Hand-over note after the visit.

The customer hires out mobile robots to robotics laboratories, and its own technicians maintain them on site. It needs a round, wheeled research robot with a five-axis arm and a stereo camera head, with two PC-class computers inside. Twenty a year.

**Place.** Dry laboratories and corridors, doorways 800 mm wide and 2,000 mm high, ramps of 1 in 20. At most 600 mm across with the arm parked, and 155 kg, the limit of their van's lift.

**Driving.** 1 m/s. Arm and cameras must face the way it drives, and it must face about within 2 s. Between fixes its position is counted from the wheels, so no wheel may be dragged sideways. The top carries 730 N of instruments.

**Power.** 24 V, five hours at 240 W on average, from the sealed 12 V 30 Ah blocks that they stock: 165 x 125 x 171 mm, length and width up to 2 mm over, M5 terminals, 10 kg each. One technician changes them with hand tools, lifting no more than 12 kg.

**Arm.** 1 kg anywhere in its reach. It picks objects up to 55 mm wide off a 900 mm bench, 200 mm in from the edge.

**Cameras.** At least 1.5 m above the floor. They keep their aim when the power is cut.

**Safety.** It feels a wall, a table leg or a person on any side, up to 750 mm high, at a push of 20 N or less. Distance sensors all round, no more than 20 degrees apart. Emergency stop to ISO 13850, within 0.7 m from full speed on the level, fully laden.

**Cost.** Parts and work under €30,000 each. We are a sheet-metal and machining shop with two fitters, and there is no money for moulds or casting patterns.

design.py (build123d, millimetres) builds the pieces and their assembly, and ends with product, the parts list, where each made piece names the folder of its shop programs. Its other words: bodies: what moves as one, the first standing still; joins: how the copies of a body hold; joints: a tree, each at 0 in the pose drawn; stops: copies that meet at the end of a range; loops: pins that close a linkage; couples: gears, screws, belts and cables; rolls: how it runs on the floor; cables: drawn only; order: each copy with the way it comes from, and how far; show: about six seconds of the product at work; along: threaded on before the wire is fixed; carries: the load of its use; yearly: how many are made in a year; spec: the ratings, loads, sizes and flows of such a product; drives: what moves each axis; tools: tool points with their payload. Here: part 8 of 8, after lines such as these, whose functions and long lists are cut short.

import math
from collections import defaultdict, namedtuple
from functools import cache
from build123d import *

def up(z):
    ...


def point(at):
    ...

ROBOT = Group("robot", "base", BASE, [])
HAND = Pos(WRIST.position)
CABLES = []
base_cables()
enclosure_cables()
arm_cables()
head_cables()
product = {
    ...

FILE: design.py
    "drives": [
        # The base board ramps the speed at 1 m/s2 at most, a third of what would lift two wheels. Without current both brakes hold the wheels with 15 N m, and stop it, laden and on the level, within 0.4 m plus their delay
        {"joint": "wheel 1", "by": ["Drive gearhead-1", "Drive motor shaft-1"], "rated": 11.5, "peak": 30, "speed": 1040, "brake": True, "with": "steering"},  # two motors on one belt give this to all four wheels together
        {"joint": "steering", "by": ["Steering gearhead-1", "Steering motor shaft-1"], "rated": 35, "peak": 70, "speed": 160},  # two motors on one gear give this together
        {"joint": "waist", "by": ["Waist gearhead-1", "Waist motor shaft-1"], "rated": 14, "peak": 28, "speed": 40},
        {"joint": "shoulder", "by": ["Link gearhead-1", "Link motor shaft-1"], "rated": 19, "peak": 38, "speed": 30, "brake": True},
        {"joint": "elbow", "by": ["Link gearhead-2", "Link motor shaft-2"], "rated": 18, "peak": 36, "speed": 30, "brake": True, "with": "shoulder"},
        {"joint": "wrist pitch", "by": ["Wrist gearhead-1", "Wrist motor shaft-1"], "rated": 7, "peak": 14, "speed": 120, "with": "wrist roll"},  # both wrist motors give this, and also follow shoulder and elbow
        {"joint": "wrist roll", "by": ["Wrist gearhead-2", "Wrist motor shaft-2"], "rated": 7, "peak": 14, "speed": 120, "with": "wrist pitch"},  # both wrist motors, against each other
        {"joint": "gripper", "by": ["Gripper motor-1", "Lead screw-1"], "rated": 250, "peak": 400, "speed": 4, "with": "wrist roll"},
        {"joint": "pan", "by": ["Stepper-1", "Stepper shaft-1"], "rated": 3.5, "peak": 4.5, "speed": 60},
        {"joint": "tilt", "by": ["Stepper-2", "Stepper shaft-2"], "rated": 3.5, "peak": 4.5, "speed": 60},
        {"joint": "left vergence", "by": ["Vergence gearbox-1", "Vergence shaft-1"], "rated": 0.5, "peak": 1, "speed": 120},
        {"joint": "right vergence", "by": ["Vergence gearbox-2", "Vergence shaft-2"], "rated": 0.5, "peak": 1, "speed": 120},
    ],
    "tools": [{"on": "Palm-1", "at": point(HAND * up(-145)), "payload_kg": 1}],
    "cables": CABLES,
    "order": ROBOT.steps,
    "show": [
        {"move": {"wheel 1": 360, "pan": 40, "tilt": -15}, "seconds": 1.2},
        {"move": {"steering": 40, "pan": 0, "left vergence": 12, "right vergence": -12, "tilt": -35}, "seconds": 1},
        {"move": {"shoulder": -85, "elbow": 95, "wrist pitch": 40, "waist": -25, "gripper": 12}, "seconds": 1.5},
        {"move": {"wrist roll": 90, "gripper": 4}, "seconds": 0.8},
        {"move": {"shoulder": -45, "elbow": 100, "wrist pitch": 35, "waist": 20, "tilt": 0, "steering": 0}, "seconds": 1.5},
    ],
    "carries": [{"on": ["Deck-1"], "newtons": 730}],
    "spec": {"grams": 137500, "volts": 24, "watts": 240, "run_hours": 5},
}
